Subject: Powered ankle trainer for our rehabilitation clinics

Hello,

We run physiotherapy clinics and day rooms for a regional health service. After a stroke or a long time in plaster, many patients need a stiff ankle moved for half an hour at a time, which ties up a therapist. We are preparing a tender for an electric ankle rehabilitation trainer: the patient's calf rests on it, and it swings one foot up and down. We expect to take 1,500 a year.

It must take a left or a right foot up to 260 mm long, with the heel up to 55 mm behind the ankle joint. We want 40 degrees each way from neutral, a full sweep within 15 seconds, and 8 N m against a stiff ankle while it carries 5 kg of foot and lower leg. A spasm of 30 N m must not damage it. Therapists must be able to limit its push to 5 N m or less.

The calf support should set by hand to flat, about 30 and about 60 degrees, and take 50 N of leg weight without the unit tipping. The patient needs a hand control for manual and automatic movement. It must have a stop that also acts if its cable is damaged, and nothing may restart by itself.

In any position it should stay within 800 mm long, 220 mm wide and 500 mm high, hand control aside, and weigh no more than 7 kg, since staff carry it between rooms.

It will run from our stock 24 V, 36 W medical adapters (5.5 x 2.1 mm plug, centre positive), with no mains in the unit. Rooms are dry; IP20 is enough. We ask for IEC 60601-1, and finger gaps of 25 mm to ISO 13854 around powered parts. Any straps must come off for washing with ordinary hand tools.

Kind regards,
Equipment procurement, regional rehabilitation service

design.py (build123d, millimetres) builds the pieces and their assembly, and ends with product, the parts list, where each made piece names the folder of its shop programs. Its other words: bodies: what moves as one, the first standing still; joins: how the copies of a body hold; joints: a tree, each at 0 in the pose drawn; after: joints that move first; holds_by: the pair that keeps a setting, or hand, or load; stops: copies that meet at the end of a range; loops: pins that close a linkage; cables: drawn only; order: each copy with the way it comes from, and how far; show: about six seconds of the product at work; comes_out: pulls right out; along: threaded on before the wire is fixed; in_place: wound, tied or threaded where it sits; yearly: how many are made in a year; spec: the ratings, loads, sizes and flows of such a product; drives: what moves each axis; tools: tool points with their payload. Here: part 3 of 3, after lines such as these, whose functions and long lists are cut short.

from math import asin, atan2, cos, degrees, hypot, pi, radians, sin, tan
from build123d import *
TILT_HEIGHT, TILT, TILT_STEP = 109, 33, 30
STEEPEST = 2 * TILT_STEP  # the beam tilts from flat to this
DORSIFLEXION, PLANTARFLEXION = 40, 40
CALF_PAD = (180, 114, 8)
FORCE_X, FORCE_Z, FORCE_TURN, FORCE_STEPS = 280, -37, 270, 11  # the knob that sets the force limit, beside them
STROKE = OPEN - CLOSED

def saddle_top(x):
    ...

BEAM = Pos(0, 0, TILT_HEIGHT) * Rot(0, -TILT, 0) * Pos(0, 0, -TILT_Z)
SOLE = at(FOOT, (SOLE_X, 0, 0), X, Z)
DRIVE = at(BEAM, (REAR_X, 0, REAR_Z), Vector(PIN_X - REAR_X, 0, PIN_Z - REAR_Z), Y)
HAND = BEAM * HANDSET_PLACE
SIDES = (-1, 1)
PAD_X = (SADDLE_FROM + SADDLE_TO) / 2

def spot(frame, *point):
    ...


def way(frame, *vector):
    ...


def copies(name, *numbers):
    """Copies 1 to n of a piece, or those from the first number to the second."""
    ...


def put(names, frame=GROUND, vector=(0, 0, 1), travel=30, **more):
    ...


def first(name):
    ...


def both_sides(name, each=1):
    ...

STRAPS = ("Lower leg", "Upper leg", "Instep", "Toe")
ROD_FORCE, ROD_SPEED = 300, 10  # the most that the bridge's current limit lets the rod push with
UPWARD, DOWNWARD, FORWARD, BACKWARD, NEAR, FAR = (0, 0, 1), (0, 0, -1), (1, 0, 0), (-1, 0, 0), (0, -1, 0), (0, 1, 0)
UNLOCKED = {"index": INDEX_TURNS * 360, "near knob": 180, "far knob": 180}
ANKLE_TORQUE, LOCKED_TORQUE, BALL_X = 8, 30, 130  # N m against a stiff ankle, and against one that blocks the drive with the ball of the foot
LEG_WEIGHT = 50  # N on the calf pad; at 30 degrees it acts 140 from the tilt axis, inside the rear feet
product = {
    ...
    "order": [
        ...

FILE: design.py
        {"group": "deck", "steps": [
            first("Deck plate-1"), put("Deck rim-1", BEAM, DOWNWARD), put(copies("Frame nut", 5, 8) + copies("Deck nut", 3), BEAM, DOWNWARD), put(copies("Deck nut", 4, 7), BEAM),
            {"group": "bracket", "steps": [first("Far rear bracket-1"), put("Clevis stay-2", vector=NEAR), put("Near rear bracket-1", vector=NEAR)]},
            put("@bracket", BEAM), put(copies("Frame screw", 5, 8), BEAM)]},
        put("@deck", BEAM, DOWNWARD, 50), put(copies("Frame screw", 4), BEAM, DOWNWARD),
        {"put": ["Actuator case-1", "Actuator rod-1"], "path": [[34 * v for v in way(DRIVE, 0, -1, -0.1)], [40 * v for v in way(BEAM, *FORWARD)], [100 * v for v in way(BEAM, *UPWARD)], [400 * v for v in way(BEAM, *FORWARD)]]},
        put(copies("Clevis pin", 2), vector=NEAR, travel=32), put(copies("Pin clip", 2), DRIVE, FAR, 12),
        put("Tray-1", BEAM, DOWNWARD, 40), put(copies("Tray screw", 4), BEAM, DOWNWARD, 50), put("Main board-1", BEAM, DOWNWARD), put(copies("Board screw", 4), BEAM, DOWNWARD),
        {"group": "saddle", "steps": [
            first("Saddle wrap-1"),
            *[step for k, s in enumerate(SIDES) for step in (
                {"group": f"side {k + 1}", "steps": [first(f"Saddle side-{k + 1}"), put(copies("Saddle nut", 4 * k + 1, 4 * k + 4), vector=(0, -s, 0))]}, put(f"@side {k + 1}", vector=(0, s, 0)))],
            put("Calf pad-1", BEAM),
            {"group": "handset", "steps": [
                first("Handset top-1"), put("Handset panel-1", HAND), put(copies("Light pipe", 2), HAND), put("Keymat-1", HAND, DOWNWARD), put("Key board-1", HAND, DOWNWARD),
                {"group": "cord", "steps": [first("Coiled cord-1"), put("Cord boot-1", HAND, FORWARD), put("Cord grommet-1", BEAM, BACKWARD)]}, put("@cord", HAND, DOWNWARD),
                put("Handset bottom-1", HAND, DOWNWARD), put(copies("Handset screw", 2), HAND, DOWNWARD)]},
            put("@handset", BEAM, FORWARD)]},
        # The cord's plug, like the actuator's, is dropped through the open duct and plugged in while the saddle is still 150 above the deck; that takes 300 of its 380
        put("@saddle", BEAM, UPWARD, 150), put(copies("Saddle screw", 3), BEAM), *both_sides("Cheek screw", 2),
        *[step for k in range(1, 5) for step in (
            {"group": f"anchor {k}", "steps": [first(f"Leg ring-{k}"), {"put": [f"Strap anchor-{k}"], "path": [[7 * v for v in way(BEAM, *UPWARD)], [0, 12 if k < 3 else -12, 0]]}]},
            put(f"@anchor {k}", vector=NEAR if k < 3 else FAR))],
        *both_sides("Anchor screw", 2),
        {"group": "cover", "steps": [first("Bay cover-1"), put(["Power switch-1", "Supply socket-1", "Start button-1"], vector=FAR), put(["Socket nut-1", "Start nut-1"], vector=NEAR),
                                     put("Force potentiometer-1", vector=NEAR), put("Force scale-1", vector=FAR), put("Force nut-1", vector=FAR), put("Force knob-1", vector=FAR),
                                     put(copies("Tail foot", 2), BEAM, DOWNWARD)]},
        # The cover's three plugs go in while it is still 80 under the tray
        put("@cover", BEAM, DOWNWARD, 80), put(copies("Cover screw", 4), BEAM, DOWNWARD),
        *both_sides("Dial case"), *both_sides("Dial screw", 2), *both_sides("Dial face"), *both_sides("Pointer"), *both_sides("Dial lens"),
        {"group": "base", "steps": [first("Base-1"), put(copies("Rubber foot", 4), vector=DOWNWARD)]},
        put("@base", vector=DOWNWARD, travel=120), put("Stop screw-1", vector=FAR), *both_sides("Knob washer"), *both_sides("Star knob"), put("Index screw-1", vector=NEAR),
        *[{"put": [f"{name} {part}-1"], "in_place": "threaded"} for name in STRAPS[:2] for part in ("strap", "hook tape")],
        {"group": "shin", "steps": [first("Shin plate-1"), put("Shin pad-1", BEAM, DOWNWARD)]}, {"put": ["@shin"], "along": "Lower leg strap-1"},
        *[{"put": [f"{name} {part}-1"], "in_place": "threaded"} for name in STRAPS[2:] for part in ("strap", "hook tape")],
        *[{"put": [f"Foot ring-{k + 1}"], "along": f"{name} strap-1"} for k, name in enumerate(STRAPS[2:])],
        {"group": "instep", "steps": [first("Instep plate-1"), put("Instep pad-1", SOLE, DOWNWARD)]}, {"put": ["@instep"], "along": "Instep strap-1"},
    ],
    "show": [{"move": {"force": -FORCE_TURN / 2}, "seconds": 0.2}, {"move": {"force": 0}, "seconds": 0.2},
             {"move": {"stroke": -STROKE}, "seconds": 1.6}, {"move": {"stroke": 0}, "seconds": 1.6}, {"move": UNLOCKED, "seconds": 0.4}, {"move": {"tilt": STEEPEST - TILT}, "seconds": 0.6},
             {"move": {"tilt": 0}, "seconds": 0.6}, {"move": dict.fromkeys(UNLOCKED, 0), "seconds": 0.4}, {"move": {"stroke": -STROKE / 2}, "seconds": 1}],
    "spec": {"grams": 6400, "volts": 24, "watts": 36, "ip": 20,
             "work": [{"drive": "stroke", "by": "motor", "out": "ankle", "travel": DORSIFLEXION + PLANTARFLEXION, "newtons": 1000 * ANKLE_TORQUE, "rated": ROD_FORCE}],
             "loads": [{"joint": "ankle", "newton_metres": LOCKED_TORQUE}, {"on": "Footplate-1", "newtons": round(1000 * LOCKED_TORQUE / BALL_X), "way": way(SOLE, *DOWNWARD), "at": spot(SOLE, BALL_X, 0, 0)},
                       {"on": "Calf pad-1", "newtons": LEG_WEIGHT, "way": list(DOWNWARD), "at": spot(BEAM, PAD_X, 0, saddle_top(PAD_X) + CALF_PAD[2])}]},
}
